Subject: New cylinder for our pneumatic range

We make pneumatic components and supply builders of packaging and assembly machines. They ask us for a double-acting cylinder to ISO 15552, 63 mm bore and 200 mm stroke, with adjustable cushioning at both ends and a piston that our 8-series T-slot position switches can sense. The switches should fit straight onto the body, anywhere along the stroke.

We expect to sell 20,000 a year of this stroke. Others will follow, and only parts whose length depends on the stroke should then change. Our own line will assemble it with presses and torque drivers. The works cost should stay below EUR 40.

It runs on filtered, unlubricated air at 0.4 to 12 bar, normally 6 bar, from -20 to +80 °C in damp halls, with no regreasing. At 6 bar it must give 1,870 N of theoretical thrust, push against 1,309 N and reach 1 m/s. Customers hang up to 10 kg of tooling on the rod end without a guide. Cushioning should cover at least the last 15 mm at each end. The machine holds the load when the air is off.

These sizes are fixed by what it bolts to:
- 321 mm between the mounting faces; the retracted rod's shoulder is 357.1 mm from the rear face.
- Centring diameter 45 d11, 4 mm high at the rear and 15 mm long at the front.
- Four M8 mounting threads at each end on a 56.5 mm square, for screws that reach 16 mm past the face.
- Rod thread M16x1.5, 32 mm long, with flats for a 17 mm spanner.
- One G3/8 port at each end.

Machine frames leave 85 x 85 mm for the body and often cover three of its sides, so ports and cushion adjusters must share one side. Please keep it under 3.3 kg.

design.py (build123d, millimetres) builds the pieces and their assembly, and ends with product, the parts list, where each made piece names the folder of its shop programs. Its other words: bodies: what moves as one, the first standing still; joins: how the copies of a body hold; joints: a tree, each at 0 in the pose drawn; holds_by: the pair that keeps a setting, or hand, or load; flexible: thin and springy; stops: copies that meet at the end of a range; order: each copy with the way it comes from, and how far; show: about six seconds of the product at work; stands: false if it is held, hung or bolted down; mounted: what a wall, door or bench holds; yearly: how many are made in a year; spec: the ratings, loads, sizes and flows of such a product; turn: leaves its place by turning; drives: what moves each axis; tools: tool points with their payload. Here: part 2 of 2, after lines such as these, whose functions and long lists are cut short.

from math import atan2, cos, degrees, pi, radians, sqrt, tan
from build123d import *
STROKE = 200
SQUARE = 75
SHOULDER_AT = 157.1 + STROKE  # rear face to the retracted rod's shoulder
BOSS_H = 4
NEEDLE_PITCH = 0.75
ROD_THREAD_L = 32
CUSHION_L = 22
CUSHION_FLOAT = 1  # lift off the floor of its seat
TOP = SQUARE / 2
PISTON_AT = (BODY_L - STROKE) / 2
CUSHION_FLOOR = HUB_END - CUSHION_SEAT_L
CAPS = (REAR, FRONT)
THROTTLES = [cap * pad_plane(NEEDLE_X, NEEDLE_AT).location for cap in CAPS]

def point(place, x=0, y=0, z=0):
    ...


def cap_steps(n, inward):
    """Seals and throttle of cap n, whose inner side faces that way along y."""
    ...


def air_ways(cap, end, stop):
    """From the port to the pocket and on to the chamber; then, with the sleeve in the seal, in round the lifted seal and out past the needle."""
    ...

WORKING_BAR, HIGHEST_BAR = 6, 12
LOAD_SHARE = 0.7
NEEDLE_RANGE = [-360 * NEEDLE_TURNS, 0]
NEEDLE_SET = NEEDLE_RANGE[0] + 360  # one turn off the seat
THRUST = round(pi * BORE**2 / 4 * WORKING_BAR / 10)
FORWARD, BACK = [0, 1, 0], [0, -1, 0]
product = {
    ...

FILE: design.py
    "joints": [
        # The rod spins freely and without end
        {"name": "stroke", "type": "turn-slide", "on": "body", "moves": "rod", "at": [0, PISTON_AT, TOP], "axis": FORWARD,
         "range": {"slide": [0, STROKE], "turn": [-180, 180]}},
        *[{"name": f"{end} cushion", "type": "screw", "on": "body", "moves": f"{end} needle", "at": point(place), "axis": [0, 0, 1], "pitch": NEEDLE_PITCH,
           "range": NEEDLE_RANGE, "holds_by": [f"Needle O-ring-{n}", f"{end.title()} cap-1"]}
          for n, end, place in zip((1, 2), ("rear", "front"), THROTTLES)],
        # The air moves each cushion seal between its seat and the buffer
        *[{"name": f"{end} check", "type": "slide", "on": "body", "moves": f"{end} ring", "at": point(cap, z=CUSHION_FLOOR), "axis": way,
           "range": [0, CUSHION_FLOAT], "holds_by": "load"} for end, cap, way in zip(("rear", "front"), CAPS, (FORWARD, BACK))],
    ],
    "stops": [
        {"joint": "stroke.slide", "at": 0, "between": ["Piston-1", "Buffer-1"]},
        {"joint": "stroke.slide", "at": STROKE, "between": ["Piston-1", "Buffer-2"]},
        *[{"joint": f"{end} cushion", "at": at, "between": [f"Cushion needle-{n}", other]} for n, end in ((1, "rear"), (2, "front"))
          for at, other in zip(NEEDLE_RANGE, (f"{end.title()} cap-1", f"Needle retainer-{n}"))],
        *[{"joint": f"{end} check", "at": at, "between": [f"Cushion seal-{n}", other]} for n, end in ((1, "rear"), (2, "front"))
          for at, other in ((0, f"{end.title()} cap-1"), (CUSHION_FLOAT, f"Buffer-{n}"))],
    ],
    # The forces are those of the push; the pull is a tenth less, as the rod takes part of the piston's area
    "drives": [{"joint": "stroke.slide", "by": ["Barrel-1", "Piston-1"], "rated": THRUST, "peak": THRUST * HIGHEST_BAR / WORKING_BAR, "speed": 1000, "brake": False}],
    # The payload is what the unguided rod carries across its axis; the load along it stands under "work"
    "tools": [{"on": "Piston rod-1", "at": [0, SHOULDER_AT + ROD_THREAD_L, TOP], "payload_kg": 10}],
    # Greased for life as it is built, with 4 g of lithium soap grease, NLGI 2: bore, rod, sleeves, guide band and every seal are coated,
    # and the grooves of the bearing, the U of each lip seal and the room behind the wiper are filled
    "order": [
        {"put": ["Barrel-1"]},
        {"group": "piston", "steps": [
            {"put": ["Piston-1"]},
            {"put": ["Magnet ring-1"], "from": FORWARD, "travel": 25},
            {"put": ["Guide band-1"], "from": BACK, "travel": 25},
            {"put": ["Piston seal-1"], "from": BACK, "travel": 15},
            {"put": ["Piston seal-2"], "from": FORWARD, "travel": 15}]},
        *[{"group": f"boss {n}", "steps": [{"put": [f"Sleeve carrier-{n}"]}, {"put": [f"Cushion sleeve-{n}"], "from": way, "travel": 35}]}
          for n, way in ((1, BACK), (2, FORWARD))],
        {"group": "rod", "steps": [
            {"put": ["Piston screw-1"]},
            {"put": ["Piston washer-1"], "from": FORWARD, "travel": 95},
            {"put": ["@boss 1"], "from": FORWARD, "travel": 95},
            {"put": ["@piston"], "from": FORWARD, "travel": 70},
            {"put": ["Piston O-ring-1"], "from": FORWARD, "travel": 60},
            {"put": ["@boss 2"], "from": FORWARD, "travel": 60},
            {"put": ["Piston rod-1"], "from": FORWARD, "travel": 30}]},
        {"put": ["@rod"], "from": FORWARD, "travel": 270},
        {"group": "front cap", "steps": [
            {"put": ["Front cap-1"]},
            {"put": ["Rod bearing-1"], "from": FORWARD, "travel": 45},
            {"put": ["Rod seal-1"], "from": FORWARD, "travel": 15},
            *cap_steps(2, -1)]},
        {"put": ["@front cap"], "from": FORWARD, "travel": 130},
        {"put": [f"Cap screw-{n}" for n in range(5, 9)], "from": FORWARD, "travel": 65},
        {"group": "rear cap", "steps": [{"put": ["Rear cap-1"]}, *cap_steps(1, 1)]},
        {"put": ["@rear cap"], "from": BACK, "travel": 40},
        {"put": [f"Cap screw-{n}" for n in range(1, 5)], "from": BACK, "travel": 65},
        {"put": ["Rod nut-1"], "from": FORWARD, "travel": 40},
    ],
    "show": [
        {"move": {"rear cushion": NEEDLE_SET, "front cushion": NEEDLE_SET, "stroke.turn": 90}, "seconds": 1},
        *[step for end, cushion, fed, vented in ((STROKE, STROKE - CUSHION_L, "rear", "front"), (0, CUSHION_L, "front", "rear")) * 2
          for step in ({"move": {f"{fed} check": CUSHION_FLOAT, f"{vented} check": 0}, "seconds": 0.1},
                       {"move": {"stroke.slide": cushion}, "seconds": 0.7}, {"move": {"stroke.slide": end}, "seconds": 0.45})],
    ],
    "stands": False,
    "mounted": ["Front cap-1"],
    "spec": {
        "size": [SQUARE, BOSS_H + SHOULDER_AT + ROD_THREAD_L, SQUARE],
        "grams": 2980,
        "mates": [["Rear cap-1", "G3/8"], ["Front cap-1", "G3/8"], ["Piston rod-1", "M16x1.5"], ["Cap screw-1", "M8"], ["Cap screw-5", "M8"]],
        "loads": [{"in": "Barrel-1", "bar": HIGHEST_BAR},
                  {"on": "Piston rod-1", "newtons": THRUST * HIGHEST_BAR / WORKING_BAR, "way": BACK, "at": [0, SHOULDER_AT, TOP]}],
        "work": [{"drive": "stroke.slide", "by": "fluid", "out": "stroke.slide", "travel": STROKE, "newtons": round(LOAD_SHARE * THRUST), "rated": THRUST}],
        "flows": [flow for cap, end, stop in zip(CAPS, ("rear", "front"), (0, STROKE)) for flow in air_ways(cap, end, stop)],
    },
}
